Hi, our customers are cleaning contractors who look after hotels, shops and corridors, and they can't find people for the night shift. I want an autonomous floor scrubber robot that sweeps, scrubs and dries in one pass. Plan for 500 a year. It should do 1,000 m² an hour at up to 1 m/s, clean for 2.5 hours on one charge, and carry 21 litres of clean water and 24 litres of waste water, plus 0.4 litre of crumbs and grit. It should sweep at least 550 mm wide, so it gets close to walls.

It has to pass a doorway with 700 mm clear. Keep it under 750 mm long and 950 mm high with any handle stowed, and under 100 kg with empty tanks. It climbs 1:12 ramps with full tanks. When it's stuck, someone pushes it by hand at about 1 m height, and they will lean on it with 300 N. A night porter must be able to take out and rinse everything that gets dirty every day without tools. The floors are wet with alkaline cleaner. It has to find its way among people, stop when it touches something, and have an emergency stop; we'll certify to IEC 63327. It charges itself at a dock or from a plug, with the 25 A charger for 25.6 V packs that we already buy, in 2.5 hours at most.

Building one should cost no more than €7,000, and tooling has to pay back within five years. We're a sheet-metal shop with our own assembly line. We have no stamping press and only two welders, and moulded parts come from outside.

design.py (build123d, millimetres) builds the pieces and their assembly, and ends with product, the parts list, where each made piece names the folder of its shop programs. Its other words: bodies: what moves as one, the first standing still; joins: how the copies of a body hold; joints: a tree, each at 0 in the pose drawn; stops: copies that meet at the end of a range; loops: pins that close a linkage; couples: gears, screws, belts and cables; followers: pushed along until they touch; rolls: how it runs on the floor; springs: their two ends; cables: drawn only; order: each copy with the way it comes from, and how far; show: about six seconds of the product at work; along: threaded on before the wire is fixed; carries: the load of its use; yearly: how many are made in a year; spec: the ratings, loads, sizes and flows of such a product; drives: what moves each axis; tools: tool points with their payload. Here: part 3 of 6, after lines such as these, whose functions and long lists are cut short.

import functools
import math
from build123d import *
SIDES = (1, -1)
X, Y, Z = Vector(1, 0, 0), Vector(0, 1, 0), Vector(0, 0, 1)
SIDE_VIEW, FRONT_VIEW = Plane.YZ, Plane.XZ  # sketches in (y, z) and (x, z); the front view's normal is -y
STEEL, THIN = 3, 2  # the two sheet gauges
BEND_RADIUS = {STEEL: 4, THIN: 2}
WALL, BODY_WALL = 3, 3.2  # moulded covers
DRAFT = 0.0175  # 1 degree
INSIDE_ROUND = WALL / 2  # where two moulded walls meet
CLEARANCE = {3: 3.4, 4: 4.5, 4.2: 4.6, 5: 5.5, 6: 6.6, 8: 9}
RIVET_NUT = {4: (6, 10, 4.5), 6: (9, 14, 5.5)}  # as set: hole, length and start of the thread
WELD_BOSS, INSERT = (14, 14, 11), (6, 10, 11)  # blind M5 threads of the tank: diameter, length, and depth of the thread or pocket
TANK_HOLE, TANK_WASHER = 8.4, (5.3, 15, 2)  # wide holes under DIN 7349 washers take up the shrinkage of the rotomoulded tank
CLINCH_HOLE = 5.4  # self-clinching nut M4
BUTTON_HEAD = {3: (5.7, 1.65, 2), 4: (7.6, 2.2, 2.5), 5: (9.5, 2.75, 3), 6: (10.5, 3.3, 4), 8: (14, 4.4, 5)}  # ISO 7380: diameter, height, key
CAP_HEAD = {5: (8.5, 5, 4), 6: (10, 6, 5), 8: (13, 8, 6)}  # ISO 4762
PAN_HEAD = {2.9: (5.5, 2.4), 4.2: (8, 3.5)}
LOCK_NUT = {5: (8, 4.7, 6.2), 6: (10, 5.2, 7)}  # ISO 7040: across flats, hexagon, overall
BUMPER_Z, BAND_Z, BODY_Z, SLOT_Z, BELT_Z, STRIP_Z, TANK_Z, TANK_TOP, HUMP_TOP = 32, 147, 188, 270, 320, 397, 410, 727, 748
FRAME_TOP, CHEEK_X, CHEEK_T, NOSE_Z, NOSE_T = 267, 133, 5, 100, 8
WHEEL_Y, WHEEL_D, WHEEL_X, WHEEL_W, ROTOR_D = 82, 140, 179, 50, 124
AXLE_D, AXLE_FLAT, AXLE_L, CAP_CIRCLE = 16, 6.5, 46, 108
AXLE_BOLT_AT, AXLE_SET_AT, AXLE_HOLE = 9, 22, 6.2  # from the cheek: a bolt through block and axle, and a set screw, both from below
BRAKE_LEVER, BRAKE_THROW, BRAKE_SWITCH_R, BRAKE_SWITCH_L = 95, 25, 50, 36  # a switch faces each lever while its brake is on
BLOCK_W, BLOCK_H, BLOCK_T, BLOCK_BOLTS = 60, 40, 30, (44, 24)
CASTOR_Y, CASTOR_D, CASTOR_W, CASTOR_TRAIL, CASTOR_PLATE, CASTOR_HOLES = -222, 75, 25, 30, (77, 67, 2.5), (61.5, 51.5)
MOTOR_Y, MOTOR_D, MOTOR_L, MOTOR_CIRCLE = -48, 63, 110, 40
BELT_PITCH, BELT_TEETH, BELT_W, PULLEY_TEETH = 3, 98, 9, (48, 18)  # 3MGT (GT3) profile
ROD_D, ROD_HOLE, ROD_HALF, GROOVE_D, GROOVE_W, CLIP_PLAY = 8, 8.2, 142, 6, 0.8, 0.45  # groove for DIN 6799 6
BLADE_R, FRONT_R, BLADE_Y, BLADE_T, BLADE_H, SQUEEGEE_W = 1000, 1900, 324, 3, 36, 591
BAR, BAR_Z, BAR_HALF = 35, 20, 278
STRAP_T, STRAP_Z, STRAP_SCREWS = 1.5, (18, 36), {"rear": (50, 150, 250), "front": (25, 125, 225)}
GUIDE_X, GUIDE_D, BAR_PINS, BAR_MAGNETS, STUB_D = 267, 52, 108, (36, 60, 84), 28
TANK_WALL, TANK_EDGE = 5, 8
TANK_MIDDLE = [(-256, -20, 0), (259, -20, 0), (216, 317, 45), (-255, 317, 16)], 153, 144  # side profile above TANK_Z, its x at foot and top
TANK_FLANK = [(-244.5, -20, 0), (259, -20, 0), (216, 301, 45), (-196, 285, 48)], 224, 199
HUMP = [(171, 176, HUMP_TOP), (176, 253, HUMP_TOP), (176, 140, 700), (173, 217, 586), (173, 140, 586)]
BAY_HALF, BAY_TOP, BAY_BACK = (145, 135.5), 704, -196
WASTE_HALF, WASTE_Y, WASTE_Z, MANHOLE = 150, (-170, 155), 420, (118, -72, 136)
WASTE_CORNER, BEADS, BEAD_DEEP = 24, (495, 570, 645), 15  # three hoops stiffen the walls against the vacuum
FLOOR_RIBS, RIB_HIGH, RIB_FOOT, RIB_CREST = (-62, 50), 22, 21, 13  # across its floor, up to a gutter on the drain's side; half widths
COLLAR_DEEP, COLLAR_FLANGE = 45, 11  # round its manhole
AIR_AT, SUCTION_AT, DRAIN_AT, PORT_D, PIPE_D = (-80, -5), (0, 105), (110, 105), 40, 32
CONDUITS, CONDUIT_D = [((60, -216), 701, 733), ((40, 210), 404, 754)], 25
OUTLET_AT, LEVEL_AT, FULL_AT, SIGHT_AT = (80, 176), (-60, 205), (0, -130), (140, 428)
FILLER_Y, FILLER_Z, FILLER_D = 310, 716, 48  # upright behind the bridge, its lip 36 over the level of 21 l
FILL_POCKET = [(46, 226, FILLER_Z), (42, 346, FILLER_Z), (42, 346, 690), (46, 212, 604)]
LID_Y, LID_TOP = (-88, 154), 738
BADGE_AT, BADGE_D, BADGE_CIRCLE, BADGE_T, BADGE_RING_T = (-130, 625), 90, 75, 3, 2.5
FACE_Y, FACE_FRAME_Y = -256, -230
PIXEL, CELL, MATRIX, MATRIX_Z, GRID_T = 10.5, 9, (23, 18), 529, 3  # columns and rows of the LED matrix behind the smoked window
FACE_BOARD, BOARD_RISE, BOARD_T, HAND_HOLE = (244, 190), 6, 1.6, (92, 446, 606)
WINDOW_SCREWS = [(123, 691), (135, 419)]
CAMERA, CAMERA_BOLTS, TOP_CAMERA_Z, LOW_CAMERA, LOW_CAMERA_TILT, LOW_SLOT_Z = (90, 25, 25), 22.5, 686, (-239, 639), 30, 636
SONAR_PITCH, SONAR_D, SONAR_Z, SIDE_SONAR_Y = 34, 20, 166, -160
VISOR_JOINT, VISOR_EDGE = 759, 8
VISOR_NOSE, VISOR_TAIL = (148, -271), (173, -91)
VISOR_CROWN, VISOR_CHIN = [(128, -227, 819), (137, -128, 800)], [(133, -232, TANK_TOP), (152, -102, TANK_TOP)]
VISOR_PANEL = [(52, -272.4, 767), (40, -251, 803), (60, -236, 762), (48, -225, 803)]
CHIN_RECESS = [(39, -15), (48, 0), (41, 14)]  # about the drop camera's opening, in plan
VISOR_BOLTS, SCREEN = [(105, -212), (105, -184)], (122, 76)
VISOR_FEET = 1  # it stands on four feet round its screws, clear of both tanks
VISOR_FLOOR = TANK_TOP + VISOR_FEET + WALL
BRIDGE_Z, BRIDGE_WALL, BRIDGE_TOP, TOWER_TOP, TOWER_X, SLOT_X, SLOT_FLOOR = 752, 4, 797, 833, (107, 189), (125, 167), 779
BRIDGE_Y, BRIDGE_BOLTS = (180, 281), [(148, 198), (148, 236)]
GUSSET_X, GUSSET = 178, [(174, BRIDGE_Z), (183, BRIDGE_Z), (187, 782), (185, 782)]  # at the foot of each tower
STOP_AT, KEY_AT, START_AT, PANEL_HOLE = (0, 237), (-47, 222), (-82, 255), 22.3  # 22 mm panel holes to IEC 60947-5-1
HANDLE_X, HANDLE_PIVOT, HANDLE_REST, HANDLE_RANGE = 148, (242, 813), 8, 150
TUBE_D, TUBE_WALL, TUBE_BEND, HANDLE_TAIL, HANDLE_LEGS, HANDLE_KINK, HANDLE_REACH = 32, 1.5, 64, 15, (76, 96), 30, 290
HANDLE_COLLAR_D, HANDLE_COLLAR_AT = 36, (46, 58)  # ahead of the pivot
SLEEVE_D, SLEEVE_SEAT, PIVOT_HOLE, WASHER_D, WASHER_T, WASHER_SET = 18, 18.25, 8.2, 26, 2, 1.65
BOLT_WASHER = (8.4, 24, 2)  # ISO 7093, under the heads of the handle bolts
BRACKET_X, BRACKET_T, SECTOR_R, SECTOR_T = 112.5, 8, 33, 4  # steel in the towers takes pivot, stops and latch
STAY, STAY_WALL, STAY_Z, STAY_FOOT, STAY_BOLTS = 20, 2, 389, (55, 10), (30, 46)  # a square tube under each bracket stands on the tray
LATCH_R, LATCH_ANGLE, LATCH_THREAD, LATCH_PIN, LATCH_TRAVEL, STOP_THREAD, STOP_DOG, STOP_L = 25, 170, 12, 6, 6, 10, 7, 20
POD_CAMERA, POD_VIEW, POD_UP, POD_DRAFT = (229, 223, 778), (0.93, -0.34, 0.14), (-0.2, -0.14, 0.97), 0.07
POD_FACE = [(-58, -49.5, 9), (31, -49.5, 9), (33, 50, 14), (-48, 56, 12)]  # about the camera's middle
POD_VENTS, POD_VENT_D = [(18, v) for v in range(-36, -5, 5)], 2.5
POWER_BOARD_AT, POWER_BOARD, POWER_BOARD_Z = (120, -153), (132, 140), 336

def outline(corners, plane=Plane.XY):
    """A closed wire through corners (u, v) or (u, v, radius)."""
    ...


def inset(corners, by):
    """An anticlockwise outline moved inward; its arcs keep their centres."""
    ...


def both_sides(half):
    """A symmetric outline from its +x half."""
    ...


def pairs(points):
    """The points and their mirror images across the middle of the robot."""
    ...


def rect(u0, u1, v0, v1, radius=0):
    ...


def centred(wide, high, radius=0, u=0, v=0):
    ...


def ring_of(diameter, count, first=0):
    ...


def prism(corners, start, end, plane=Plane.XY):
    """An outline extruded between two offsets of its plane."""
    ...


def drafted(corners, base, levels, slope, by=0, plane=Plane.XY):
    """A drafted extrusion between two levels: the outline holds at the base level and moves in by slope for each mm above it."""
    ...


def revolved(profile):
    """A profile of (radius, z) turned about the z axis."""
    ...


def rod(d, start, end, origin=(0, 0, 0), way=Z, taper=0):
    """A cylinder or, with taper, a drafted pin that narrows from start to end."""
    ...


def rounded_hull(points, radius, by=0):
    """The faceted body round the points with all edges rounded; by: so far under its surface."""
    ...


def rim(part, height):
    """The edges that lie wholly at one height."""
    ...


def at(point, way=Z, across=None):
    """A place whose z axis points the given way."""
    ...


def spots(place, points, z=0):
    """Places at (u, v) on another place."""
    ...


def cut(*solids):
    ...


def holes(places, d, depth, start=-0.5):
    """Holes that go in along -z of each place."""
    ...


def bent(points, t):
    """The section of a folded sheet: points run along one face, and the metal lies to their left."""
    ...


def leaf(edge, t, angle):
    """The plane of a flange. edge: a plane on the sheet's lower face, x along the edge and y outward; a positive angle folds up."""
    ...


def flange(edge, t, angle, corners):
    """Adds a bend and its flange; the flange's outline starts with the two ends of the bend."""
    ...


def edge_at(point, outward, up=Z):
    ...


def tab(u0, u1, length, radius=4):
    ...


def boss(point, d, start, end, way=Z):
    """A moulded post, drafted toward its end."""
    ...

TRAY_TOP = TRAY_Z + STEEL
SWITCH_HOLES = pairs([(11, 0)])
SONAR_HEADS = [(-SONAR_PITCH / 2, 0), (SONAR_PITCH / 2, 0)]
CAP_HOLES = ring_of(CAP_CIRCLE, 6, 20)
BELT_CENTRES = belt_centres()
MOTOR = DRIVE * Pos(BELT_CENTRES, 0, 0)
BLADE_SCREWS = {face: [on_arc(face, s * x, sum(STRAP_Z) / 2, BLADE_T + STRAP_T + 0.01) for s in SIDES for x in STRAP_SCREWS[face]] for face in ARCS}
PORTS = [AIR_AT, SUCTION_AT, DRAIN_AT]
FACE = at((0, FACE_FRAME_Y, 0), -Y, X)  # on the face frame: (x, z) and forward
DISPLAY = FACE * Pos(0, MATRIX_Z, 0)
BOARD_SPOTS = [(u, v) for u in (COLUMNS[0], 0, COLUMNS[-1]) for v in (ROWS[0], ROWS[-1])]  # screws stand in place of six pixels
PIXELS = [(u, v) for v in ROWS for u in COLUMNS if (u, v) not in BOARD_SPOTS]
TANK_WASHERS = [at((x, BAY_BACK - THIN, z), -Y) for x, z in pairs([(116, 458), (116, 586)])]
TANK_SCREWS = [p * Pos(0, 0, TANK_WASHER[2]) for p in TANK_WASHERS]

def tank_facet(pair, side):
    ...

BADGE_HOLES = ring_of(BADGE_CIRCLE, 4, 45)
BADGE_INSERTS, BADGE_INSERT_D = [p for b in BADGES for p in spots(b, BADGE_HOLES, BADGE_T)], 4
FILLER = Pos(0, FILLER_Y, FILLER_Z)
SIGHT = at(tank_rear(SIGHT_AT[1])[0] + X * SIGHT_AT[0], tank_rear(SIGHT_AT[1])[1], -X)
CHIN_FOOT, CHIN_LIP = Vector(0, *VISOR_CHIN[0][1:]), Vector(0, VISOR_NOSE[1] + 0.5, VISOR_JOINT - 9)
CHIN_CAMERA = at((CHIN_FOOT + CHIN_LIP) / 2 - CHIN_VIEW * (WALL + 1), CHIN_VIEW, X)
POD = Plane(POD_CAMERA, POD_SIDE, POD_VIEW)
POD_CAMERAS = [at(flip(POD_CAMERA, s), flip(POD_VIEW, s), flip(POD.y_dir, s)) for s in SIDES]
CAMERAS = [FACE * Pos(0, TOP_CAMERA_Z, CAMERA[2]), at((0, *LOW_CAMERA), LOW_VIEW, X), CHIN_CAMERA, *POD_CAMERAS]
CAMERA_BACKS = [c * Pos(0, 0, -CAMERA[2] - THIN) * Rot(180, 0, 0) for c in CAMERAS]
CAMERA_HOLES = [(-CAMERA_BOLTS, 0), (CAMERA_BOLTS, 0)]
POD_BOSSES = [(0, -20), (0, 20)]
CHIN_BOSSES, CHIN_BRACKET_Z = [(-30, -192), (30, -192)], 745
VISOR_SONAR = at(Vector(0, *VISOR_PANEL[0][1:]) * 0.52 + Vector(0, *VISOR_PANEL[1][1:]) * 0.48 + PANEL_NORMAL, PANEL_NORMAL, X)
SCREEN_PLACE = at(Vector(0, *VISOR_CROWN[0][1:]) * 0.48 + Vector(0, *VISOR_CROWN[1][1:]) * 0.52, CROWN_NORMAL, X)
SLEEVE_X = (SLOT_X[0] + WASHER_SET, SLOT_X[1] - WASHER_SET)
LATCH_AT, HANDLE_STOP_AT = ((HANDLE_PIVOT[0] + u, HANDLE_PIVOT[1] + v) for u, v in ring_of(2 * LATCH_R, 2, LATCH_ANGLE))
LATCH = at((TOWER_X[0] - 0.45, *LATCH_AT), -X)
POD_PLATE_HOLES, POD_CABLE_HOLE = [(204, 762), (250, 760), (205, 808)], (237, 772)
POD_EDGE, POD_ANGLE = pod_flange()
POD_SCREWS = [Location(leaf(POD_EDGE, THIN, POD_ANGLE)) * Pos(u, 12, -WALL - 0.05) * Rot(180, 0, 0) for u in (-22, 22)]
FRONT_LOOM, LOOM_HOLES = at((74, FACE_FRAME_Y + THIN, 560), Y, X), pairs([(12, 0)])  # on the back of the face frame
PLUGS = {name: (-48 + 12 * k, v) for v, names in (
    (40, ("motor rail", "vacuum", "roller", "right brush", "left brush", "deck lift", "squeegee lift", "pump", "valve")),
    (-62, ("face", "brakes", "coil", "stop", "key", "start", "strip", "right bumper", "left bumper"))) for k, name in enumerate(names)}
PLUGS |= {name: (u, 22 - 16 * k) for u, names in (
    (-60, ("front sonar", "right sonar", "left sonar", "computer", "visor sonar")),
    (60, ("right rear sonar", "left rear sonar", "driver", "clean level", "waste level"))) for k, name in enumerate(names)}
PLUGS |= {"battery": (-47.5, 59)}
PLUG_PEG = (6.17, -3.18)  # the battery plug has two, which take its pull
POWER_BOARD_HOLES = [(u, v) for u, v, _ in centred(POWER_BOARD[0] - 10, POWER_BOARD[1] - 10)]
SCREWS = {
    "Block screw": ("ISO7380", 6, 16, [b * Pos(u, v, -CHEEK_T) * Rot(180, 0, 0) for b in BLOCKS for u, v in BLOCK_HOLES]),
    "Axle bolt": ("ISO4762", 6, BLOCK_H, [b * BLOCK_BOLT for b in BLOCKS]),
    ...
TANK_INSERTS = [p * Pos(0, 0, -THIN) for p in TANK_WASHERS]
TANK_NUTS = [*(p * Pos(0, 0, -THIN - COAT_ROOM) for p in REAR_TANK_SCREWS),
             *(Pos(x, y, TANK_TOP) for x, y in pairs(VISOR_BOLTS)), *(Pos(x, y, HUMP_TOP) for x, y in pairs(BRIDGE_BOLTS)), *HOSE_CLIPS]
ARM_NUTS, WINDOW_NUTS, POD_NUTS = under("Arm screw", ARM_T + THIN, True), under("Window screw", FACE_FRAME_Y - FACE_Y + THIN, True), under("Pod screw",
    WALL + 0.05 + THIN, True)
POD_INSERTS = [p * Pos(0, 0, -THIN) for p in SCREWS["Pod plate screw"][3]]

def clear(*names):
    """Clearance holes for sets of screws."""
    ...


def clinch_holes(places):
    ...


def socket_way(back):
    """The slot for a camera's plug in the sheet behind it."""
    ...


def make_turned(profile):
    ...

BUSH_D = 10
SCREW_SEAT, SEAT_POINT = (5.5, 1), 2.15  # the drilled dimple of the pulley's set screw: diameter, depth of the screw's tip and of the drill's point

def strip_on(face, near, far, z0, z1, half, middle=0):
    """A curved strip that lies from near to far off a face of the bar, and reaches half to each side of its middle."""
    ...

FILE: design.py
def make_blade_strap(face):
    with BuildPart() as part:
        add(strip_on(face, BLADE_T, BLADE_T + STRAP_T, *STRAP_Z, BAR_HALF))
        holes(BLADE_SCREWS[face], CLEARANCE[4], 3)
    return part.part


END_PAD, END_PAD_X = (14, BAR_Z, 6), BAR_HALF - 4


def make_end_pad():
    """Closes the suction channel at the tip"""
    with BuildPart() as part:
        add(prism(centred(*END_PAD[:2], 1), -END_PAD[2] / 2, END_PAD[2] / 2))
    return part.part


STUB_L, STUB_WALL, STUB_COVERED = 36, 1.5, 15  # the hose covers so much of it


def make_suction_stub():
    return make_ring(STUB_D - 2 * STUB_WALL, STUB_D, 0, STUB_L)


GUIDE_ROLLER = [(4.05, 0), (9, 0), (9, 4), (GUIDE_D / 2 - 1, 4), (GUIDE_D / 2, 5), (GUIDE_D / 2, 41), (GUIDE_D / 2 - 1, 42), (17, 42), (17, 39.8), (4.05, 39.8)]


def make_guide_roller():
    return make_turned(GUIDE_ROLLER)


# ---------------------------------------------------------------- tanks

TANK_SKIN_STEPS = (([(1.05, 0, 0), (-1, 0, 0), (-0.9, -0.95, -1.1), (1, -1, -0.9)], 0.05, -0.45),  # how the profiles' sizes change for each mm of wall
                   ([(1, 0, 0), (-1.05, 0, 0), (-0.9, -1.1, -1), (1.35, -1.15, -0.1)], 0, 0))


@functools.cache
def tank_shell(by=0):
    """The tapered shell: twisted cheeks between two side profiles, and three flat facets on each flank."""
    def profile(sizes, steps, side):
        corners = [[c + d * by for c, d in zip(*pair)] for pair in zip(sizes[0], steps[0])]
        foot, top = (x + d * by for x, d in zip(sizes[1:], steps[1:]))
        slope = Vector(side * (top - foot), 0, TANK_TOP - TANK_Z).normalized()
        return outline(corners, Plane((side * foot, 0, TANK_Z), Y, Y.cross(slope)))
    middle, flank = zip((TANK_MIDDLE, TANK_FLANK), TANK_SKIN_STEPS)
    form = Solid.make_loft([profile(*flank, -1), profile(*middle, -1), profile(*middle, 1), profile(*flank, 1)], True)
    for side in SIDES:
        for pair in ((0, 1), (2, 0), (1, 2)):
            form = form.split(tank_facet(pair, side).offset(-by), Keep.BOTTOM)
    form = form.split(Plane.XY.offset(TANK_Z + by), Keep.TOP)
    cheeks = [f for f in form.faces() if abs(f.normal_at().X) < 0.95 and abs(f.center().X) > 150 and f.center().Z > TANK_Z + by + 1]
    form = form.fillet(TANK_EDGE - by, [e for f in cheeks for e in f.edges() if min(abs(v.X) for v in e.vertices()) > 175 - by])
    return form.fillet(TANK_EDGE - 0.5 - by, rim(form, TANK_Z + by))


def face_bay(by=0):
    """The recess behind the face, open at the bottom. Its mouth is rounded"""
    plan = [(-BAY_HALF[0] - 2, TANK_Z - 60), (BAY_HALF[0] + 2, TANK_Z - 60), (BAY_HALF[1], BAY_TOP, 15), (-BAY_HALF[1], BAY_TOP, 15)]
    bay = drafted(plan, -FACE_Y, (-BAY_BACK - by, 30 - FACE_Y), -DRAFT, -by, FRONT_VIEW)
    bay = bay.fillet(4 + by, [e for e in bay.edges() if abs(e.center().Y - BAY_BACK - by) < 0.01 and e.center().Z > TANK_Z])
    (foot, *_), *_, (top, *_) = TANK_MIDDLE[0]
    edge = inset([(foot - 0.1, TANK_Z - 0.1, TANK_EDGE + 0.5), (0, TANK_Z - 0.1), (0, TANK_TOP), (top - 0.1, TANK_TOP)], by)
    outside = prism([(-320, 300), (-150, 300), (-150, edge[0][1]), edge[0], edge[3], (-320, edge[3][1])], -200, 200, SIDE_VIEW)
    mouth = bay.fuse(outside).clean().solid()
    return mouth.fillet(TANK_EDGE - by, new_edges(bay, outside, combined=mouth))

@functools.cache
def tank_form(by=0):
    shell, hump, pocket = tank_shell(by), rounded_hull(pairs(HUMP), TANK_EDGE, by), rounded_hull(pairs(FILL_POCKET), TANK_EDGE, by)
    body = shell.fuse(hump).clean().solid()
    if by:  # inside, the melt rounds the corners beside the hump
        body = body.fillet(by, [e for e in new_edges(shell, hump, combined=body) if abs(e.center().X) > 160])
    form = body.fuse(pocket).clean().solid()
    form = form.fillet(TANK_EDGE + by, new_edges(body, pocket, combined=form))
    return form.cut(face_bay(by)).clean().solid()


NEST = rect(-WASTE_HALF - 1.5, WASTE_HALF + 1.5, WASTE_Y[0] - 1.5, WASTE_Y[1] + 1.5, WASTE_CORNER + 1.5)


def tank_bores():
    """Places, diameters and depths of what is drilled in the clean tank."""
    floor = lambda p: at((*p, TANK_Z), -Z)
    return [([floor(p) for p in PORTS], PORT_D, 8), ([floor(OUTLET_AT), floor(LEVEL_AT), SIGHT], 16, 8), ([FILLER], FILLER_D, 8), (TANK_NUTS, WELD_BOSS[0], 8),
            ([floor(CONDUITS[1][0]), Pos(*CONDUITS[1][0], HUMP_TOP)], CONDUIT_D, 8), ([Pos(*CONDUITS[0][0], TANK_TOP)], CONDUIT_D, 28)]


def insert_pockets():
    """The blind pockets that pins of the mould leave in the face bay."""
    return [p * rod(INSERT[0], -INSERT[2], 0.5) for p in TANK_INSERTS]


def insert_bosses():
    """What the melt builds over those pins."""
    r, top = INSERT[0] / 2 + TANK_WALL, -INSERT[2] - TANK_WALL
    return [p * revolved([(0, top), (r, top, TANK_WALL), (r, -TANK_WALL, 4), (r + 5, -TANK_WALL), (r + 5, -1), (0, -1)]) for p in TANK_INSERTS]


def make_clean_tank():
    """The upper shell is the clean water tank; the waste tank nests in it. Every thread in it is blind, and none has a seal: over the electrics
    the wall runs unbroken behind the inserts, and elsewhere closed bosses are welded in."""
    with BuildPart() as part:
        add(tank_form())
        cut(tank_form(TANK_WALL), prism(NEST, TANK_TOP - 13, HUMP_TOP + 1))
        add(insert_bosses())
        cut(*insert_pockets())
        for places, d, depth in tank_bores():
            holes(places, d, depth, -2)
    return part.part


def waste_form(by=0):
    """One wall profile, drawn along the four sides and turned round the four corners of a core."""
    r, (front, rear) = WASTE_CORNER, WASTE_Y
    bead = lambda z: [(r, z - 24, 7), (r - BEAD_DEEP, z - 9, 4), (r - BEAD_DEEP, z + 9, 4), (r, z + 24, 7)]
    profile = inset([(-20, WASTE_Z), (r, WASTE_Z, 8), *[c for z in BEADS for c in bead(z)], (r, TANK_TOP, 8), (-20, TANK_TOP)], by)
    profile = [(max(u, 0), z, radius) for u, z, radius in profile]
    core = [Vector(c[:2]) for c in rect(r - WASTE_HALF, WASTE_HALF - r, front + r, rear - r)]
    walls = []
    for a, b in zip(core, [*core[1:], core[0]]):
        way = (b - a).normalized()
        section = Face(outline(profile, Plane(a, way.cross(Z), -way)))
        walls += [Solid.extrude(section, b - a), Solid.revolve(section.translate(b - a), 90, Axis(b, Z))]
    return prism([tuple(c)[:2] for c in core], WASTE_Z + by, TANK_TOP - by).fuse(*walls).clean().solid()


MANHOLE_PLAN = rect(-MANHOLE[0], MANHOLE[0], *MANHOLE[1:], 20)
COLLAR_PLAN = inset(MANHOLE_PLAN, -COLLAR_FLANGE)


def floor_rib(y, by=0):
    """It runs out through the right wall, the way the mould draws."""
    slope, top = (RIB_FOOT - RIB_CREST) / RIB_HIGH, WASTE_Z + RIB_HIGH + by
    rib = drafted(rect(-WASTE_HALF - 40, WASTE_HALF - WASTE_CORNER - 10, y - RIB_FOOT, y + RIB_FOOT, 17), WASTE_Z, (WASTE_Z - 2, top), slope, -by * math.hypot(1, slope))
    return rib.fillet(4 + by, rim(rib, top))


@functools.cache
def waste_moulding(by=0):
    body, ribs = waste_form(by), [floor_rib(y, by) for y in FLOOR_RIBS]
    form = body.cut(*ribs).clean().solid()
    return form.fillet(6.5 - by, new_edges(body, *ribs, combined=form))


def make_manhole_collar():
    """Welded in flush with the roof. The lid's gasket lies on its flange, and its web carries lid and roof against the vacuum"""
    foot = TANK_TOP - COLLAR_DEEP
    with BuildPart() as part:
        add([drafted(COLLAR_PLAN, TANK_TOP, (TANK_TOP - TANK_WALL, TANK_TOP), -DRAFT), drafted(MANHOLE_PLAN, TANK_TOP, (foot, TANK_TOP), -DRAFT, -TANK_WALL)])
        cut(drafted(MANHOLE_PLAN, TANK_TOP, (foot - 1, TANK_TOP + 1), -DRAFT))
    return part.part


def make_waste_tank():
    """For service it lifts out from above, once the tanks are drained and the visor is off: the rim seal and the two standpipes pull out,
    and the two port nuts and the drain outlet unscrew through the manhole"""
    with BuildPart() as part:
        add(waste_moulding())
        cut(waste_moulding(TANK_WALL), prism(COLLAR_PLAN, TANK_TOP - 8, TANK_TOP + 1))
        holes([at((*p, WASTE_Z), -Z) for p in PORTS], PORT_D, 8)
        holes([Pos(*FULL_AT, TANK_TOP)], 16, 8)
    return part.part


PAD_AT, PAD_D, PAD_T = (100, -120), 50, WASTE_Z - TANK_Z - TANK_WALL


def make_tank_pad():
    """Carries the front of the waste tank"""
    with BuildPart() as part:
        add(rod(PAD_D, 0, PAD_T))
    return part.part


SEAL_D, SEAL_T, FOAM_T, GASKET_T = 58, 6, 7.5, 11


def make_port_seal():
    """Squeezed to 5 between the tank floors"""
    return make_ring(PORT_D, SEAL_D, 0, SEAL_T)


def make_rim_seal():
    """Wedged in round the waste tank's rim"""
    with BuildPart() as part:
        add(prism(inset(NEST, -0.3), TANK_TOP - TANK_WALL, TANK_TOP - 1))
        cut(waste_form(0.3))
    return part.part


def make_inlet_foam():
    return make_turned([(19, 0), (30, 0), (30, FOAM_T), (19, FOAM_T)])


def make_lid_gasket():
    """The lid lies on it by its weight; the vacuum draws it down to 8, and at most to 7"""
    with BuildPart() as part:
        add(prism(COLLAR_PLAN, 0, GASKET_T))
        cut(prism(MANHOLE_PLAN, -1, GASKET_T + 1))
    return part.part


PIPE_Z, PIPE_L, PIPE_WALL = 425, 250, 2


def make_pipe(d, long):
    with BuildPart() as part:
        with BuildSketch():
            Circle(d / 2)
            Circle(d / 2 - PIPE_WALL, mode=Mode.SUBTRACT)
        extrude(amount=long)
    return part.part


PIPE_LEAD, PIPE_LEAD_ANGLE = 2.5, 18  # the lead-in for the O-ring, to ISO 3601-2
PIPE_NOSE = PIPE_D / 2 - PIPE_LEAD * math.tan(math.radians(PIPE_LEAD_ANGLE))


def make_standpipe():
    r, bore = PIPE_D / 2, PIPE_D / 2 - PIPE_WALL
    return make_turned([(bore, 0), (PIPE_NOSE, 0), (r, PIPE_LEAD), (r, PIPE_L), (bore, PIPE_L)])


def lid_dish(by=0):
    dish = drafted(inset(MANHOLE_PLAN, WALL + 1), TANK_TOP, (TANK_TOP - 6 - by, LID_TOP + 5), -3 * DRAFT, -by)
    return dish.fillet(1.5 + by, rim(dish, TANK_TOP - 6 - by))


def lid_form(by=0):
    """A shallow cover whose dished middle drops into the manhole."""
    form = drafted(rect(-WASTE_HALF - 2, WASTE_HALF + 2, *LID_Y, 16), TANK_TOP, (TANK_TOP + 1 - 20 * bool(by), LID_TOP - by), 3 * DRAFT, by)
    form, dish = form.fillet(4.5 - by, rim(form, LID_TOP - by)), lid_dish(by)
    dished = form.cut(dish).solid()
    return dished.fillet(INSIDE_ROUND, [e for e in new_edges(form, dish, combined=dished) if e.center().Z > TANK_TOP]) if by == WALL else dished


LID_TAB = (WASTE_HALF + 19, 20)  # the middle of a finger tab's tip


def make_lid():
    with BuildPart() as part:
        add(lid_form())
        add([prism(centred(22, 56, 5, s * (LID_TAB[0] - 11), LID_TAB[1]), TANK_TOP + 1, TANK_TOP + 4) for s in SIDES])
        add(lid_dish(WALL).split(Plane.XY.offset(LID_TOP - 1), Keep.BOTTOM))
        cut(lid_form(WALL), lid_dish())
        half, front, rear = MANHOLE
        ribs = [*(rect(x - 1.1, x + 1.1, front + 3, rear - 3) for x in (-70, -24, 24, 70)), *(rect(3 - half, half - 3, y - 1.1, y + 1.1) for y in (-4, 68))]
        add([drafted(rib, TANK_TOP - 6, (TANK_TOP - 7, LID_TOP - 2), DRAFT) for rib in ribs])  # they carry the vacuum
    return part.part


def make_badge_ring():
    """A wide and a narrow ring, bridged at the four screws."""
    r, arc, top = BADGE_D / 2, 68, BADGE_T + BADGE_RING_T
    with BuildPart() as part:
        add(revolved([(r - 15, BADGE_T), (r - 2.5, BADGE_T), (r - 2.4, 0), (r, 0), (r - 0.3, top, 1.5), (r - 14.9, top, 1)]))
        slot = Solid.revolve(Face(outline(rect(r - 12, BADGE_CIRCLE / 2, 1, top + 1), FRONT_VIEW)), arc, Axis.Z)
        cut(*[Rot(0, 0, 90 * k - arc / 2) * slot for k in range(4)])
        holes(spots(Pos(0, 0, top), BADGE_HOLES), CLEARANCE[3], top)
    return part.part


def make_badge_disc():
    """Welded onto the tank with a hot plate; the ring's screws end in its brass inserts."""
    with BuildPart() as part:
        add(rod(BADGE_D - 5.6, 0, BADGE_T))
        holes(spots(Pos(0, 0, BADGE_T), BADGE_HOLES), BADGE_INSERT_D, BADGE_T + 1)
    return part.part


# ---------------------------------------------------------------- face

def make_face_frame():
    half, back = 129, FACE_FRAME_Y + THIN
    plane = Plane(FACE).offset(-THIN)
    foot_z = TRAY_TOP + BEND_RADIUS[THIN] + THIN
    leaf_back = Plane(CAMERAS[1]).offset(-CAMERA[2])
    hinge = leaf_back.origin + leaf_back.y_dir * ((FACE_FRAME_Y - leaf_back.origin.Y) / leaf_back.y_dir.Y)
    hinge_z = hinge.Z + (BEND_RADIUS[THIN] + THIN) * math.tan(math.radians(LOW_CAMERA_TILT / 2))
    with BuildPart() as part:
        add(prism(both_sides([(52, foot_z), (52, 390, 6), (100, 412, 4), (142, 412, 4), (142, 428, 4), (half - 4, 434, 1), (half - 4, 440), (half, 440),
                              (half, 600), (half - 4, 600), (half - 4, 606, 1), (131, 680, 4), (130, 700, 8)]), 0, THIN, plane))
        flange(edge_at((0, back, foot_z), -Z, -Y), THIN, -90, tab(-52, 52, 24))
        deep = BAY_BACK - back - 2 * BEND_RADIUS[THIN] - THIN
        for s in SIDES:  # channel sides that reach back to the tank
            edge = edge_at((s * half, back, 520), X * s, -Y)
            flange(edge, THIN, -90, rect(-80, 80, 0, deep))
            flange(leaf(edge, THIN, -90).shift_origin(leaf(edge, THIN, -90).from_local_coords((0, deep))), THIN, -90, tab(-80, 80, 22))
        cut(prism(rect(-48, 48, 622, hinge_z + 3, 1), -1, THIN + 1, plane))
        add(prism(rect(-36, 36, hinge_z, hinge_z + 4), 0, THIN, plane))
        flange(edge_at((0, back, hinge_z), -Z, -Y), THIN, -LOW_CAMERA_TILT, tab(-36, 36, (hinge - leaf_back.origin).length + 10))  # leaf for the floor camera
        holes([at((p.position.X, FACE_FRAME_Y, p.position.Z), -Y) for p in TANK_SCREWS], TANK_WASHER[1] + 1, 3)  # way in for washer, screw and driver
        loom, (x, low, high) = FRONT_LOOM.position, HAND_HOLE
        cut(prism([(-x, low, 10), (x, low, 10), (x, loom.Z - 15, 2), (loom.X - 22, loom.Z - 15, 4), (loom.X - 22, loom.Z + 15, 4), (x, loom.Z + 15, 2),
                   (x, high, 10), (-x, high, 10)], -1, THIN + 1, plane))  # a hand reaches the loom plug on its tongue
        cut(*[socket_way(back) for back in CAMERA_BACKS[:2]])
        holes(spots(DISPLAY, BOARD_SPOTS), 4.2, 3)  # clinch standoffs
        holes(TANK_WASHERS, TANK_HOLE, 3)
        clear("Face frame screw", "Camera screw", "Loom screw")
        clinch_holes(WINDOW_NUTS)
    return part.part


def make_face_board():
    """An LED in each cell of the grid; the drivers lie on the back."""
    with BuildPart() as part:
        add(prism(centred(*FACE_BOARD), 0, BOARD_T))
        holes(spots(Pos(0, 0, BOARD_T), BOARD_SPOTS), 3.2, 2)
    return part.part


def make_pixel_grid():
    """Keeps the light of each pixel from its neighbours."""
    with BuildPart() as part:
        with BuildSketch():
            RectangleRounded(*FACE_BOARD, 2)
            with Locations(PIXELS):
                Rectangle(CELL, CELL, mode=Mode.SUBTRACT)
            with Locations(BOARD_SPOTS):
                Circle(CLEARANCE[3] / 2, mode=Mode.SUBTRACT)
        extrude(amount=GRID_T)
    return part.part


WINDOW_PLAN = both_sides([(BAY_HALF[0] + 0.5, TANK_Z + 1.5, 2), (BAY_HALF[1] + 0.5, BAY_TOP + 0.5, 15.5)])
WINDOW_FRONT = FACE_FRAME_Y - FACE_Y


def scoop(by=0):
    """The slanted recess under the floor camera, on the face frame's plane."""
    front = WINDOW_FRONT
    return rounded_hull(pairs([(49, 655, front + 12), (43, 565, front + 12), (46, 651, front - 8), (43, 622, front - 8)]), 4, -by)


def make_face_window():
    front = WINDOW_FRONT
    with BuildPart() as part:
        add(prism(WINDOW_PLAN, front - WALL, front))
        add(scoop(WALL - 0.5) & prism(WINDOW_PLAN, 0, front - 1))
        cut(scoop())
        cut(prism(centred(CAMERA[0] + 1, CAMERA[1] + 1, (CAMERA[1] + 1) / 2, 0, TOP_CAMERA_Z), 0, front + 1),
            prism(centred(82, 20, 10, 0, LOW_SLOT_Z), 0, front + 1))
        for x, z in pairs(WINDOW_SCREWS):
            boss((x, z, 0), 8.2, 1 - front, 0, -Z)
        cut(*[rod(CLEARANCE[4] + 0.4, 0, front, p, taper=DRAFT * 0.55) for p in pairs(WINDOW_SCREWS)])
    return part.part


# ---------------------------------------------------------------- visor

def visor_ring(z, by):
    return [(VISOR_NOSE[0] - by, VISOR_NOSE[1] + by, z), (VISOR_TAIL[0] - by, VISOR_TAIL[1] - by, z)]


@functools.cache
def visor_top_form(by=0):
    hull = rounded_hull(pairs(visor_ring(VISOR_JOINT - 27, -1.5) + visor_ring(VISOR_JOINT + 9, 0.5) + VISOR_CROWN), VISOR_EDGE, by)
    panel = rounded_hull(pairs(VISOR_PANEL), 4, by)
    form = hull.fuse(panel).clean().solid()
    return form if by else form.fillet(INSIDE_ROUND, new_edges(hull, panel, combined=form))


@functools.cache
def visor_base_form(by=0):
    hull = rounded_hull(pairs(visor_ring(VISOR_JOINT + 27, -1.5) + visor_ring(VISOR_JOINT - 9, 0.5) + VISOR_CHIN), VISOR_EDGE, by)
    return hull.split(Plane.XY.offset(TANK_TOP + VISOR_FEET + by), Keep.TOP)


def screw_wells(points, floor):
    """The drafted wells in which screws go down to a floor."""
    return [rod(9.4, 0, 100, (x, y, floor), Z, -DRAFT * 0.55) for x, y in points]


def make_visor_top(drilled=True):
    foot, roof = VISOR_FLOOR, VISOR_JOINT + 13
    opening = drafted(rect(-50, 50, VISOR_NOSE[1] + 3.5, -255, 2), roof, (VISOR_JOINT - 1, roof), DRAFT)  # the sonar's panel is open below
    with BuildPart() as part:
        add(visor_top_form())
        cut(visor_top_form(WALL), opening.fillet(INSIDE_ROUND, rim(opening, roof)))
        split(bisect_by=Plane.XY.offset(VISOR_JOINT), keep=Keep.TOP)
        for x, y in pairs(VISOR_BOLTS):
            add(rod(13.4, 0, 100, (x, y, foot), Z, -DRAFT * 0.55).split(Plane(SCREEN_PLACE).offset(-1), Keep.BOTTOM))
        cut(*screw_wells(pairs(VISOR_BOLTS), foot + WALL))
        clear("Visor screw")
        middle = SCREEN_PLACE.position
        cut(prism(centred(SCREEN[0] - 12, SCREEN[1] - 12, 3, 0, middle.Y), middle.Z - 15, middle.Z + 15))
        if drilled:
            holes(spots(VISOR_SONAR, SONAR_HEADS), SONAR_D, 9)
    return part.part


def make_visor_base():
    floor = VISOR_FLOOR
    chin = (CHIN_FOOT + CHIN_LIP) / 2
    with BuildPart() as part:
        add(visor_base_form())
        hollow = visor_base_form(WALL)
        cut(hollow.fillet(INSIDE_ROUND, rim(hollow, floor)))
        split(bisect_by=Plane.XY.offset(VISOR_JOINT), keep=Keep.BOTTOM)
        add([rod(WELD_BOSS[0], 0, VISOR_FEET, (x, y, TANK_TOP + VISOR_FEET), -Z, 0.5) for x, y in pairs(VISOR_BOLTS)])
        for x, y in CHIN_BOSSES:
            boss((x, y, 0), 6.4, floor - 1, CHIN_BRACKET_Z)
        cut(*[rod(2.5, 0, 14, (*p, CHIN_BRACKET_Z), -Z, DRAFT * 0.55) for p in CHIN_BOSSES])
        cut(drafted(centred(78, 19, 8, 0, chin.Y), chin.Z, (TANK_TOP - 1, VISOR_JOINT - 1), DRAFT))  # the drop camera looks out
        recess = drafted([(x, chin.Y + y, 3) for x, y in both_sides(CHIN_RECESS)], chin.Z, (TANK_TOP, VISOR_JOINT - 5), DRAFT)
        cut(recess - visor_base_form().translate(Z * 1.4))
        holes([Pos(*CONDUITS[0][0], floor)], CONDUIT_D + 1, 4)
        holes([Pos(*FULL_AT, floor)], 26, 4)
        clear("Visor screw")
    return part.part


def make_chin_bracket():
    back = Plane(CHIN_CAMERA).offset(-CAMERA[2])
    rise = back.y_dir * math.copysign(1, back.y_dir.Z)
    knee = back.origin - rise * ((back.origin.Z - CHIN_BRACKET_Z) / rise.Z)
    with BuildPart() as part:
        add(prism(bent([tuple(back.origin + rise * 11)[1:], tuple(knee)[1:], (CHIN_BOSSES[0][1] + 7, CHIN_BRACKET_Z)], THIN), -38, 38, SIDE_VIEW))
        clear("Camera screw", "Camera mount screw")
        cut(socket_way(CAMERA_BACKS[2]))
    return part.part


# ---------------------------------------------------------------- towers and handle

def slot_floor_profile():
    """The slot of a tower from the side: its rear wall stays 2 clear of the raised handle."""
    lean, wall = math.radians(180 + HANDLE_REST - HANDLE_RANGE), BRIDGE_Y[1] - 5 - HANDLE_PIVOT[0]
    stop = HANDLE_PIVOT[1] + (wall * math.sin(lean) - TUBE_D / 2 - 2) / math.cos(lean)
    y = BRIDGE_Y[1] - 5
    return [(150, SLOT_FLOOR), (y - 0.5, SLOT_FLOOR, 3), (y, stop), (y + 20 * math.cos(lean), stop + 20 * math.sin(lean)), (y + 20, 860), (150, 860)]


def tower_slot(side, by=0):
    x0, x1 = SLOT_X
    profile = slot_floor_profile() if not by else rect(150, 300, SLOT_FLOOR - by, 860)
    lean = 0.55 * DRAFT
    across = [(side * (x + way * (by + (z - HANDLE_PIVOT[1]) * lean)), z) for x, way, z in ((x0, -1, 770), (x1, 1, 770), (x1, 1, 870), (x0, -1, 870))]
    slot = (prism(profile, -200, 200, SIDE_VIEW) & prism(across, -320, -140, FRONT_VIEW)).solid()
    sides = [e for f in slot.faces() if abs(f.normal_at().X) > 0.9 for e in f.edges()]
    return slot.fillet(BRIDGE_WALL / 2 + by, [e for e in sides if e.center().Z < TOWER_TOP and BRIDGE_Y[0] < e.center().Y < BRIDGE_Y[1] + 10])


def bridge_profile(by, top=TOWER_TOP, radii=(21, 26)):
    (front, rear), low, lean = BRIDGE_Y, BRIDGE_Z - 20, 0.16
    return inset([(front - 20 * lean, low), (rear + 20 * DRAFT, low), (rear - (top - BRIDGE_Z) * DRAFT, top, radii[0]),
                  (front + (top - BRIDGE_Z) * lean, top, radii[1])], by)


@functools.cache
def bridge_form(by=0):
    low = BRIDGE_Z - 20
    across = inset([(TOWER_X[0] - 1.2, low - 10), (TOWER_X[1] + 0.35, low - 10), (TOWER_X[1] - 0.8, 840), (TOWER_X[0], 840)], by)
    across = [(x, z + 10 * (z > 800)) for x, z, _ in across]
    tower = (prism(bridge_profile(by), 0, 250, SIDE_VIEW) & prism(across, -320, -140, FRONT_VIEW)).solid()
    tower = tower.fillet(max(4 - by, BRIDGE_WALL / 2), [e for f in tower.faces() if abs(f.normal_at().X) > 0.9 for e in f.edges() if e.center().Z > low + 1])
    slot = tower_slot(1, by)
    slotted = tower.cut(slot).solid()
    if by == BRIDGE_WALL:  # inside, the slot's walls meet the tower's in a round
        slotted = slotted.fillet(BRIDGE_WALL / 2, new_edges(tower, slot, combined=slotted))
    middle = prism([(y + 5 * (y < 220) - 5 * (y > 220), z, r) for y, z, r in bridge_profile(by, BRIDGE_TOP, (8, 10))], -TOWER_X[0] - 12, TOWER_X[0] + 12,
                   SIDE_VIEW)
    return middle.fuse(slotted, slotted.mirror(Plane.YZ)).clean().solid()


def bridge_bores():
    """Places, diameters and depths of what is drilled in the bridge."""
    inner, outer = ([at((s * x, *HANDLE_PIVOT), X * s * way) for s in SIDES] for x, way in ((TOWER_X[0] - 1, -1), (TOWER_X[1], 1)))
    stops = [at((s * (TOWER_X[0] - 1), *HANDLE_STOP_AT), X * -s) for s in SIDES]
    return [(inner, 22, 7), (outer, BOLT_WASHER[1] + 1, 7), (inner, PIVOT_HOLE, 30), (outer, PIVOT_HOLE, 30), (POD_INSERTS, 5, 7),
            (stops, STOP_THREAD + 0.5, 25), ([LATCH * Pos(0, 0, 0.5)], LATCH_THREAD + 0.5, 25),
            ([at((s * TOWER_X[1], *POD_CABLE_HOLE), X * s) for s in SIDES], 14, 7)]


def make_bridge(drilled=True):
    with BuildPart() as part:
        add(bridge_form())
        cut(bridge_form(BRIDGE_WALL))
        split(bisect_by=Plane.XY.offset(BRIDGE_Z), keep=Keep.TOP)
        add([prism(GUSSET, -200, 200, SIDE_VIEW) & drafted(centred(4, 40, 0, s * GUSSET_X, BRIDGE_Y[0]), BRIDGE_Z, (BRIDGE_Z, BRIDGE_TOP), DRAFT) for s in SIDES])
        add([rod(14.4, 0, SLOT_FLOOR - BRIDGE_Z - 1, (x, y, BRIDGE_Z), Z, -DRAFT * 0.55) for x, y in pairs(BRIDGE_BOLTS)])
        cut(*screw_wells(pairs(BRIDGE_BOLTS), BRIDGE_Z + WALL))
        clear("Bridge screw")
        holes([Pos(*p, BRIDGE_TOP) for p in (STOP_AT, KEY_AT, START_AT)], PANEL_HOLE, BRIDGE_WALL + 1)
        if drilled:
            for places, d, depth in bridge_bores():
                holes(places, d, depth)
    return part.part


def make_bridge_plate():
    """Closes the bridge from below, and joins the tower brackets to the stays"""
    with BuildPart() as part:
        add(prism(rect(-TOWER_X[1] + 0.5, TOWER_X[1] - 0.5, *BRIDGE_Y, 5), HUMP_TOP, BRIDGE_Z))
        cut(prism(rect(-105, 105, BRIDGE_Y[0] + 8, 242, 8), HUMP_TOP - 1, BRIDGE_Z + 1))  # over the tank's hump, which closes it
        clear("Bridge screw")
    return part.part


def make_tower_bracket():
    """Welded on the bridge plate, inside a tower"""
    face = lambda point: [at((BRACKET_T, *point), X)]
    with BuildPart() as part:
        add(prism(bridge_profile(BRIDGE_WALL + 1.2), 0, BRACKET_T, SIDE_VIEW))
        split(bisect_by=Plane.XY.offset(BRIDGE_Z), keep=Keep.TOP)
        for point, d in ((HANDLE_PIVOT, 8), (HANDLE_STOP_AT, STOP_THREAD), (LATCH_AT, LATCH_THREAD), ((254, 768), 18)):  # the last for the pod's cable
            holes(face(point), d, BRACKET_T + 1)
    return part.part


def make_stay():
    """Welded under the bridge plate, in line with a tower bracket. It takes the handle's moment and its upright load down to the tray,
    so that the bridge's screws in the tank only hold it sideways"""
    with BuildPart() as part:
        with BuildSketch():
            RectangleRounded(STAY, STAY, 2 * STAY_WALL)
            RectangleRounded(STAY - 2 * STAY_WALL, STAY - 2 * STAY_WALL, STAY_WALL, mode=Mode.SUBTRACT)
        extrude(amount=HUMP_TOP - STAY_Z)
    return part.part


def make_stay_foot():
    long, thick = STAY_FOOT
    with BuildPart() as part:
        add(prism(rect(0, long, -STAY / 2, STAY / 2), 0, thick))
        holes([Pos(u, 0, thick) for u in STAY_BOLTS], CLEARANCE[6], thick + 1)
    return part.part


def pod_form(by=0):
    form = drafted(POD_FACE, 0, (-90, -by), POD_DRAFT, by, POD)
    return form.fillet(5 - by, [e for e in form.edges() if abs(POD.to_local_coords(e.center()).Z + by) < 0.01])


POD_RIM = SIDE_VIEW.offset(TOWER_X[1] + 0.3)


def make_camera_pod(side, drilled=True):
    with BuildPart() as part:
        add(pod_form())
        cut(pod_form(WALL), POD_CAMERAS[0] * prism(centred(CAMERA[0] + 0.8, CAMERA[1] + 0.8, CAMERA[1] / 2 + 0.4), -WALL - 1, 1))
        cut(*[p * rod(POD_VENT_D, -WALL - 1, 1, taper=DRAFT) for p in spots(Location(POD), POD_VENTS)])
        split(bisect_by=POD_RIM, keep=Keep.TOP)
        for place in spots(POD_CAMERAS[0], POD_BOSSES):
            boss(place.position, 6.4, 1, CAMERA[2], -POD.z_dir)
        cut(*[p * rod(2.5, 0, 19, way=-Z, taper=DRAFT * 0.55) for p in spots(CAMERA_BACKS[3], POD_BOSSES, -THIN)])
        if drilled:
            holes(POD_SCREWS, CLEARANCE[4], 5)
        if side < 0:
            mirror(about=Plane.YZ, mode=Mode.REPLACE)
    return part.part


def make_pod_plate(side):
    """Closes the pod toward the tower; the pod is screwed to its flange"""
    x = TOWER_X[1]
    low, high = sorted((POD_EDGE.from_local_coords((u, 0)) for u in (-32, 32)), key=lambda p: p.Z)
    with BuildPart() as part:
        add(prism([(low.Y, low.Z), (high.Y, high.Z), (high.Y - 12, high.Z, 1), (high.Y - 16, 817, 4), (192, 817, 6), (189, 738, 6), (low.Y - 12, 738, 4),
                   (low.Y - 12, low.Z, 1)], x, x + THIN, SIDE_VIEW))
        flange(POD_EDGE, THIN, POD_ANGLE, tab(-32, 32, 20))
        holes([at((x + THIN, *POD_CABLE_HOLE), X)], 14, 3)
        holes(SCREWS["Pod plate screw"][3][:3], CLEARANCE[4], 3)
        clinch_holes(POD_NUTS[:2])
        if side < 0:
            mirror(about=Plane.YZ, mode=Mode.REPLACE)
    return part.part


def make_camera_plate():
    with BuildPart() as part:
        add(prism([(-29, -6, 3), (-6, -26, 3), (6, -26, 3), (29, -6, 3), (29, 6, 3), (6, 26, 3), (-6, 26, 3), (-29, 6, 3)], -THIN, 0))
        holes(spots(Pos(), CAMERA_HOLES + POD_BOSSES), CLEARANCE[3], 3)
        cut(socket_way(Pos()))
    return part.part


def handle_path():
    """The corners of the tube's centre line on the +x side, from its tail."""
    kink = math.radians(HANDLE_KINK)
    x, y = HANDLE_X + HANDLE_LEGS[1] * math.sin(kink), -HANDLE_LEGS[0] - HANDLE_LEGS[1] * math.cos(kink)
    return [(HANDLE_X, HANDLE_TAIL), (HANDLE_X, -HANDLE_LEGS[0]), (x, y), (x, -HANDLE_REACH)]


def make_handle():
    with BuildPart() as part:
        with BuildLine():
            FilletPolyline(*both_sides(handle_path()), radius=TUBE_BEND)
        with BuildSketch(Plane(handle_path()[0], z_dir=-Y)):
            Circle(TUBE_D / 2)
            Circle(TUBE_D / 2 - TUBE_WALL, mode=Mode.SUBTRACT)
        sweep()
        holes([at((s * (HANDLE_X + TUBE_D / 2), 0, 0), X * s) for s in SIDES], SLEEVE_SEAT, TUBE_D + 1)
    return part.part


SLEEVE_END, SLEEVE_NECK, SLEEVE_HEAD = SLEEVE_X[0] - HANDLE_X, TUBE_D / 2 + 0.05, SLEEVE_X[1] - HANDLE_X
SLEEVE = [(PIVOT_HOLE / 2, SLEEVE_END), (SLEEVE_D / 2 - 0.3, SLEEVE_END), (SLEEVE_D / 2, SLEEVE_END + 0.3), (SLEEVE_D / 2, SLEEVE_NECK),
          (WASHER_D / 2, SLEEVE_NECK), (WASHER_D / 2, SLEEVE_HEAD), (PIVOT_HOLE / 2, SLEEVE_HEAD)]


def make_handle_sleeve():
    return make_turned(SLEEVE)


HANDLE_COLLAR_L, HANDLE_COLLAR_BORE = HANDLE_COLLAR_AT[1] - HANDLE_COLLAR_AT[0], TUBE_D + 0.2


def make_handle_collar():
    return make_ring(HANDLE_COLLAR_BORE, HANDLE_COLLAR_D, 0, HANDLE_COLLAR_L)


def make_handle_sector():
    """Its two edges meet the stop screw at the ends of the handle's range, where the latch drops into one of its holes"""
    gap = ring_of(4 * SECTOR_R, 1, LATCH_ANGLE - 180 + HANDLE_RANGE / 2)[0]
    apex = Vector(gap).normalized() * (-STOP_DOG / 2 / math.sin(math.radians(HANDLE_RANGE / 2)))
    edges = [apex + Vector(ring_of(4 * SECTOR_R, 1, LATCH_ANGLE - 180 + turn)[0]) for turn in (0, HANDLE_RANGE)]
    with BuildPart() as part:
        add(rod(2 * SECTOR_R, 0, SECTOR_T))
        cut(prism([tuple(apex)[:2], tuple(edges[0])[:2], gap, tuple(edges[1])[:2]], -1, SECTOR_T + 1) - rod(WASHER_D + 2, -1, SECTOR_T + 1))
        holes([Pos(0, 0, SECTOR_T)], SLEEVE_D + 0.2, SECTOR_T + 1)
        holes([Pos(*ring_of(2 * LATCH_R, 1, LATCH_ANGLE + turn)[0], SECTOR_T) for turn in (0, HANDLE_RANGE)], LATCH_PIN + 0.3, SECTOR_T + 1)
    return part.part


def make_friction_washer():
    """Squeezed between sleeve and tower, it keeps the handle from dropping while the latch is out"""
    return make_ring(PIVOT_HOLE, WASHER_D, 0, WASHER_T)


LATCH_L = 19


def make_latch():
    with BuildPart() as part:
        add([rod(LATCH_THREAD, -LATCH_L, 0), prism(hexagon(14), 0, 4)])
        cut(rod(LATCH_PIN + 0.06, -LATCH_L - 1, 5))
    return part.part


def make_latch_pin():
    r, tip = LATCH_PIN / 2, -LATCH_L - LATCH_TRAVEL
    with BuildPart() as part:
        add(revolved([(0, tip), (r - 0.5, tip), (r, tip + 0.5), (r, 4), (7, 4), (7, 10), (10.5, 13), (10.5, 17, 2), (0, 18)]))
    return part.part


def make_handle_stop():
    r, neck = STOP_THREAD / 2, 5.25 - STOP_L
    with BuildPart() as part:
        add(revolved([(0, -STOP_L), (STOP_DOG / 2, -STOP_L), (STOP_DOG / 2, neck), (r - 1, neck), (r, neck + 1), (r, 0), (0, 0)]))
        cut(prism(hexagon(5), -5, 1))
    return part.part

def make_power_board():
    with BuildPart() as part:
        add(prism(centred(*POWER_BOARD), 0, BOARD_T))
        holes(spots(Pos(0, 0, BOARD_T), POWER_BOARD_HOLES), 3.2, 2)
        holes(spots(Pos(*PLUGS["battery"], BOARD_T), pairs([PLUG_PEG])), 3, 2)
    return part.part


# ---------------------------------------------------------------- standard parts

def hexagon(across_flats):
    return ring_of(across_flats / math.cos(math.radians(30)), 6)


def make_screw(standard, d, length):
    shank = [(0, -length), (d * 0.38, -length), (d / 2, d * 0.12 - length), (d / 2, 0)]
    with BuildPart() as part:
        if standard == "ISO4026":
            add(revolved([*shank, (0, 0)]))
            cut(prism(hexagon(d / 2), -d / 2, 1))
        elif standard == "TAPPING":
            across, high = PAN_HEAD[d]
            add(revolved([*shank, (across / 2, 0), (across / 2, high, high * 0.6), (0, high)]))
            cut(*[prism(centred(*size), high * 0.4, high + 1) for size in ((d, d / 5), (d / 5, d))])
        else:
            across, high, key = (BUTTON_HEAD if standard == "ISO7380" else CAP_HEAD)[d]
            crown = [(across / 2, high * 0.15), (across * 0.4, high * 0.7, high), (across * 0.24, high)] if standard == "ISO7380" else [(across / 2, high, 0.5)]
            add(revolved([*shank, (across / 2, 0), *crown, (0, high)]))
            cut(prism(hexagon(key), high * 0.4, high + 1))
    return part.part


def make_nut(d, flats, high):
    with BuildPart() as part:
        add(prism(hexagon(flats), 0, high))
        cut(rod(d, -1, high + 1))
    return part.part


def make_lock_nut(d):
    flats, body, high = LOCK_NUT[d]
    with BuildPart() as part:
        add([prism(hexagon(flats), 0, body), rod(flats * 0.94, body, high)])
        cut(rod(d, -1, high + 1))
    return part.part


def make_ring(bore, outside, z0, z1):
    return make_turned([(bore / 2, z0), (outside / 2, z0), (outside / 2, z1), (bore / 2, z1)])


def make_dowel(d, length):
    return make_turned([(0, 0), (d * 0.4, 0), (d / 2, d * 0.1), (d / 2, length - d * 0.1), (d * 0.4, length), (0, length)])


def make_spring_pin(d, length):
    with BuildPart() as part:
        add(revolved([(d * 0.3, 0), (d * 0.45, 0), (d / 2, 1), (d / 2, length - 1), (d * 0.45, length), (d * 0.3, length)]))
        cut(prism(rect(0, d, -0.3, 0.3), -1, length + 1))
    return part.part


def make_grommet(hole, bore, panel, lip=2, flange=2):
    r = hole / 2
    with BuildPart() as part:
        add(revolved([(bore / 2, 2, 0.4), (bore / 2, -panel - 2, 0.4), (r + lip, -panel - 2, 0.8), (r + lip, -panel), (r, -panel), (r, 0), (r + flange, 0),
                      (r + flange, 2, 0.8)]))
    return part.part


def make_magnet(d, high):
    return make_turned([(0, 0), (d / 2, 0), (d / 2, high), (0, high)])


def make_rivet_nut(d, wall):
    """As set: its collar is upset behind the wall."""
    outside, long, neck = RIVET_NUT[d]
    r = outside / 2
    collar = [(r, -neck), (r + 1.5, -neck), (r + 1.5, -wall), (r, -wall)]
    return make_turned([(r - 0.4, -long), (r, 0.4 - long), *collar, (r, 0), (d / 2 + 0.35, 0), (d / 2 + 0.35, -neck), (d / 2, -neck), (d / 2, -long)])


def make_weld_boss():
    """Spun into the wall until it is flush."""
    across, long, deep = WELD_BOSS
    return make_turned([(0, -long), (across / 2 - 1, -long), (across / 2, 1 - long), (across / 2, 0), (2.5, 0), (2.5, -deep), (0, -deep)])


def make_clinch_nut():
    return make_turned([(2, -0.9), (CLINCH_HOLE / 2, -0.9), (CLINCH_HOLE / 2, 0), (3.95, 0), (3.95, 2), (2, 2)])


def make_clip():
    with BuildPart() as part:
        add(rod(12, 0, 0.7))
        cut(rod(GROOVE_D, -1, 1), prism([(0, -2.6), (3, -2.6), (7, -3.6), (7, 3.6), (3, 2.6), (0, 2.6)], -1, 1))
    return part.part


def make_bush():
    return make_turned([(4.03, -4.5), (BUSH_D / 2 - 0.3, -4.5), (BUSH_D / 2, -4), (BUSH_D / 2, 0), (7.5, 0), (7.5, 1), (4.03, 1)])


def make_shoulder_screw(length):
    with BuildPart() as part:
        add(revolved([(0, -11), (2.4, -11), (3, -10.4), (3, -2.6), (2.29, -2.6), (2.29, 0), (3.99, 0), (3.99, length), (6.5, length), (6.5, length + 5.5, 0.6),
                      (0, length + 5.5)]))
        cut(prism(hexagon(4), length + 2, length + 6))
    return part.part


def make_shaft_seal():
    return make_turned([(10.5, 0), (13, 0), (13, 7), (9.2, 7), (7.5, 5), (7.5, 3.5), (9, 3.5), (10.5, 5)])


def make_plug(bore, across, deep, high):
    return make_turned([(0, -deep), (bore / 2 - 0.5, -deep), (bore / 2, 1 - deep), (bore / 2, 0), (across / 2, 0), (across / 2, high / 3), (across * 0.4, high),
                        (0, high)])


# ---------------------------------------------------------------- traction inside

WHEEL_BEARINGS, STATOR_D, STATOR_Z, STATOR_SLOTS = (2, 38), 100, (14, 36), 18


def make_wheel_stator():
    shoulder = CHEEK_X + CHEEK_T + BLOCK_T - WHEEL_X
    r, (z0, z1) = AXLE_D / 2 - 0.015, STATOR_Z
    with BuildPart() as part:
        add(revolved([(0, -AXLE_L), (r - 1, -AXLE_L), (r, 1 - AXLE_L), (r, shoulder), (11, shoulder), (11, 1.9), (8.48, 1.9), (8.48, 12.1), (11, 12.1),
                      (11, 22), (28, 22), (28, z0), (STATOR_D / 2, z0),
                      (STATOR_D / 2, z1), (28, z1), (28, 28), (11, 28), (11, 37.9), (8.48, 37.9), (8.48, 47), (0, 47)]))
        cut(prism(rect(-9, 9, -9, -AXLE_FLAT), -AXLE_L - 1, shoulder - 2), rod(AXLE_HOLE, -9, 9, (0, 0, shoulder - BLOCK_T + AXLE_BOLT_AT), Y),
            revolved(rect(9, 12, -3.6, -0.4)))  # the flat, the bolt's hole and the seat of the brake lever
        with PolarLocations(STATOR_D / 2 - 5, STATOR_SLOTS):
            Box(16, 3, 100, mode=Mode.SUBTRACT)
    return part.part


def make_brake_lever():
    """Pressed down, its cam holds the brake off without power, so that the robot can be pushed."""
    arm = [(0, -7), (BRAKE_LEVER - 24, -5), (BRAKE_LEVER - 20, -9, 3), (BRAKE_LEVER, -9, 6), (BRAKE_LEVER, 9, 6), (BRAKE_LEVER - 20, 9, 3),
           (BRAKE_LEVER - 24, 5), (0, 7)]
    with BuildPart() as part:
        add([rod(32, -3.55, -0.45), prism(arm, -3.55, -0.45)])
        cut(rod(18.06, -4, 0))
    return part.part


def make_brake_switch():
    """Its contact is closed only while the steel lever stands before its face."""
    with BuildPart() as part:
        add([prism(centred(30, 12, 3), 0, 3), rod(12, 0, BRAKE_SWITCH_L)])
        holes(spots(Pos(0, 0, 3), SWITCH_HOLES), CLEARANCE[3], 4)
    return part.part


def make_wheel_rotor():
    r = ROTOR_D / 2
    with BuildPart() as part:
        add(revolved([(11.3, 0), (r, 0), (r, WHEEL_W), (0, WHEEL_W), (0, 48), (17.5, 48), (17.5, 38), (22, 38), (22, 46), (48, 46), (48, 41), (55, 41), (55, 4),
                      (22, 4), (22, 12), (17.5, 12), (17.5, 2), (15, 2), (15, 1.5), (11.3, 1.5)]))
        holes(spots(Pos(0, 0, WHEEL_W), CAP_HOLES), 3, 7.5)
    return part.part


def make_tyre():
    with BuildPart() as part:
        add(revolved([(ROTOR_D / 2, 0), (WHEEL_D / 2, 0, 4), (WHEEL_D / 2, WHEEL_W, 2), (ROTOR_D / 2, WHEEL_W)]))
    return part.part


CASTOR_AXLE = at((-CASTOR_TRAIL, 0, CASTOR_D / 2 - NOSE_Z), Y)


def make_castor_plate():
    long, wide, thick = CASTOR_PLATE
    with BuildPart() as part:
        add([prism(centred(long, wide, 6), -thick, 0),
             revolved([(0, -thick), (18, -thick), (23, -6.5), (5, -6.5), (5, -14.2), (7.4, -14.2), (4.8, -16.6), (0, -16.6)])])
        holes(spots(Pos(), [c[:2] for c in centred(*CASTOR_HOLES)]), 8.2, thick + 1)
    return part.part


def make_castor_fork():
    top, (x, _, z) = -11.5, CASTOR_AXLE.position
    with BuildPart() as part:
        add(prism([(-18.5, -90), (-16, -90), (-16, top - 2.5, 3.75), (16, top - 2.5, 3.75), (16, -90), (18.5, -90), (18.5, top, 6.25), (-18.5, top, 6.25)], -60,
                  60, SIDE_VIEW))
        add(prism([(x - 13.5, z - 10.4, 8), (x + 7, z - 10.4, 10), (25, top - 9), (25, top), (-25, top)], -30, 30, FRONT_VIEW), mode=Mode.INTERSECT)
        add(rod(50, top, -6.6, taper=0.4))
        cut(rod(10.2, -20, 0))
        add([CASTOR_AXLE * rod(8, -25, 25), *[CASTOR_AXLE * prism(hexagon(13), s * 18.5, s * 23.7) for s in SIDES]])
    return part.part


def make_castor_wheel():
    r, w = CASTOR_D / 2, CASTOR_W / 2
    half = [(4.1, 15.8), (9, 15.8), (9, 5), (25, 5), (25, w), (r, w, 4)]
    with BuildPart() as part:
        add(CASTOR_AXLE * revolved([(c[0], -c[1], *c[2:]) for c in half] + half[::-1]))
    return part.part


# ---------------------------------------------------------------- drives of the deck

def make_roller_motor():
    r, front, back = MOTOR_D / 2, -STEEL, -STEEL - MOTOR_L
    with BuildPart() as part:
        add(revolved([(4.03, front + 2), (12.4, front + 2), (12.4, front), (r, front, 1), (r, back, 3), (0, back), (0, back + 4), (4.03, back + 4),
                      (4.03, back + 12), (22, back + 12), (22, front - 12), (4.03, front - 12)]))
        holes(spots(Pos(0, 0, front), ring_of(MOTOR_CIRCLE, 4, 45)), 4, 9)
    return part.part


def make_roller_armature():
    front, back = -STEEL, -STEEL - MOTOR_L
    with BuildPart() as part:
        add(revolved([(0, back + 5), (4, back + 5), (4, back + 12.1), (10, back + 12.1), (10, back + 30), (21.5, back + 30), (21.5, front - 18),
                      (7, front - 18), (7, front - 12.1), (4, front - 12.1), (4, 20.5), (3.5, 21), (0, 21)]))
        cut(MOTOR.inverse() * PULLEY_PLACES[1] * prism(rect(4 - SCREW_SEAT[1], 5, -4, 4), 0, 21))  # flat for the set screw
    return part.part


PULLEY_SIZES = ((44, 28, 10, 5, 10), (21, 14, 8, 3, 4))  # flange (the large one has none), hub, bore, set screw and its length
PITCH_RADII = [n * BELT_PITCH / (2 * math.pi) for n in PULLEY_TEETH]
BELT_LEAN = math.asin((PITCH_RADII[0] - PITCH_RADII[1]) / BELT_CENTRES)
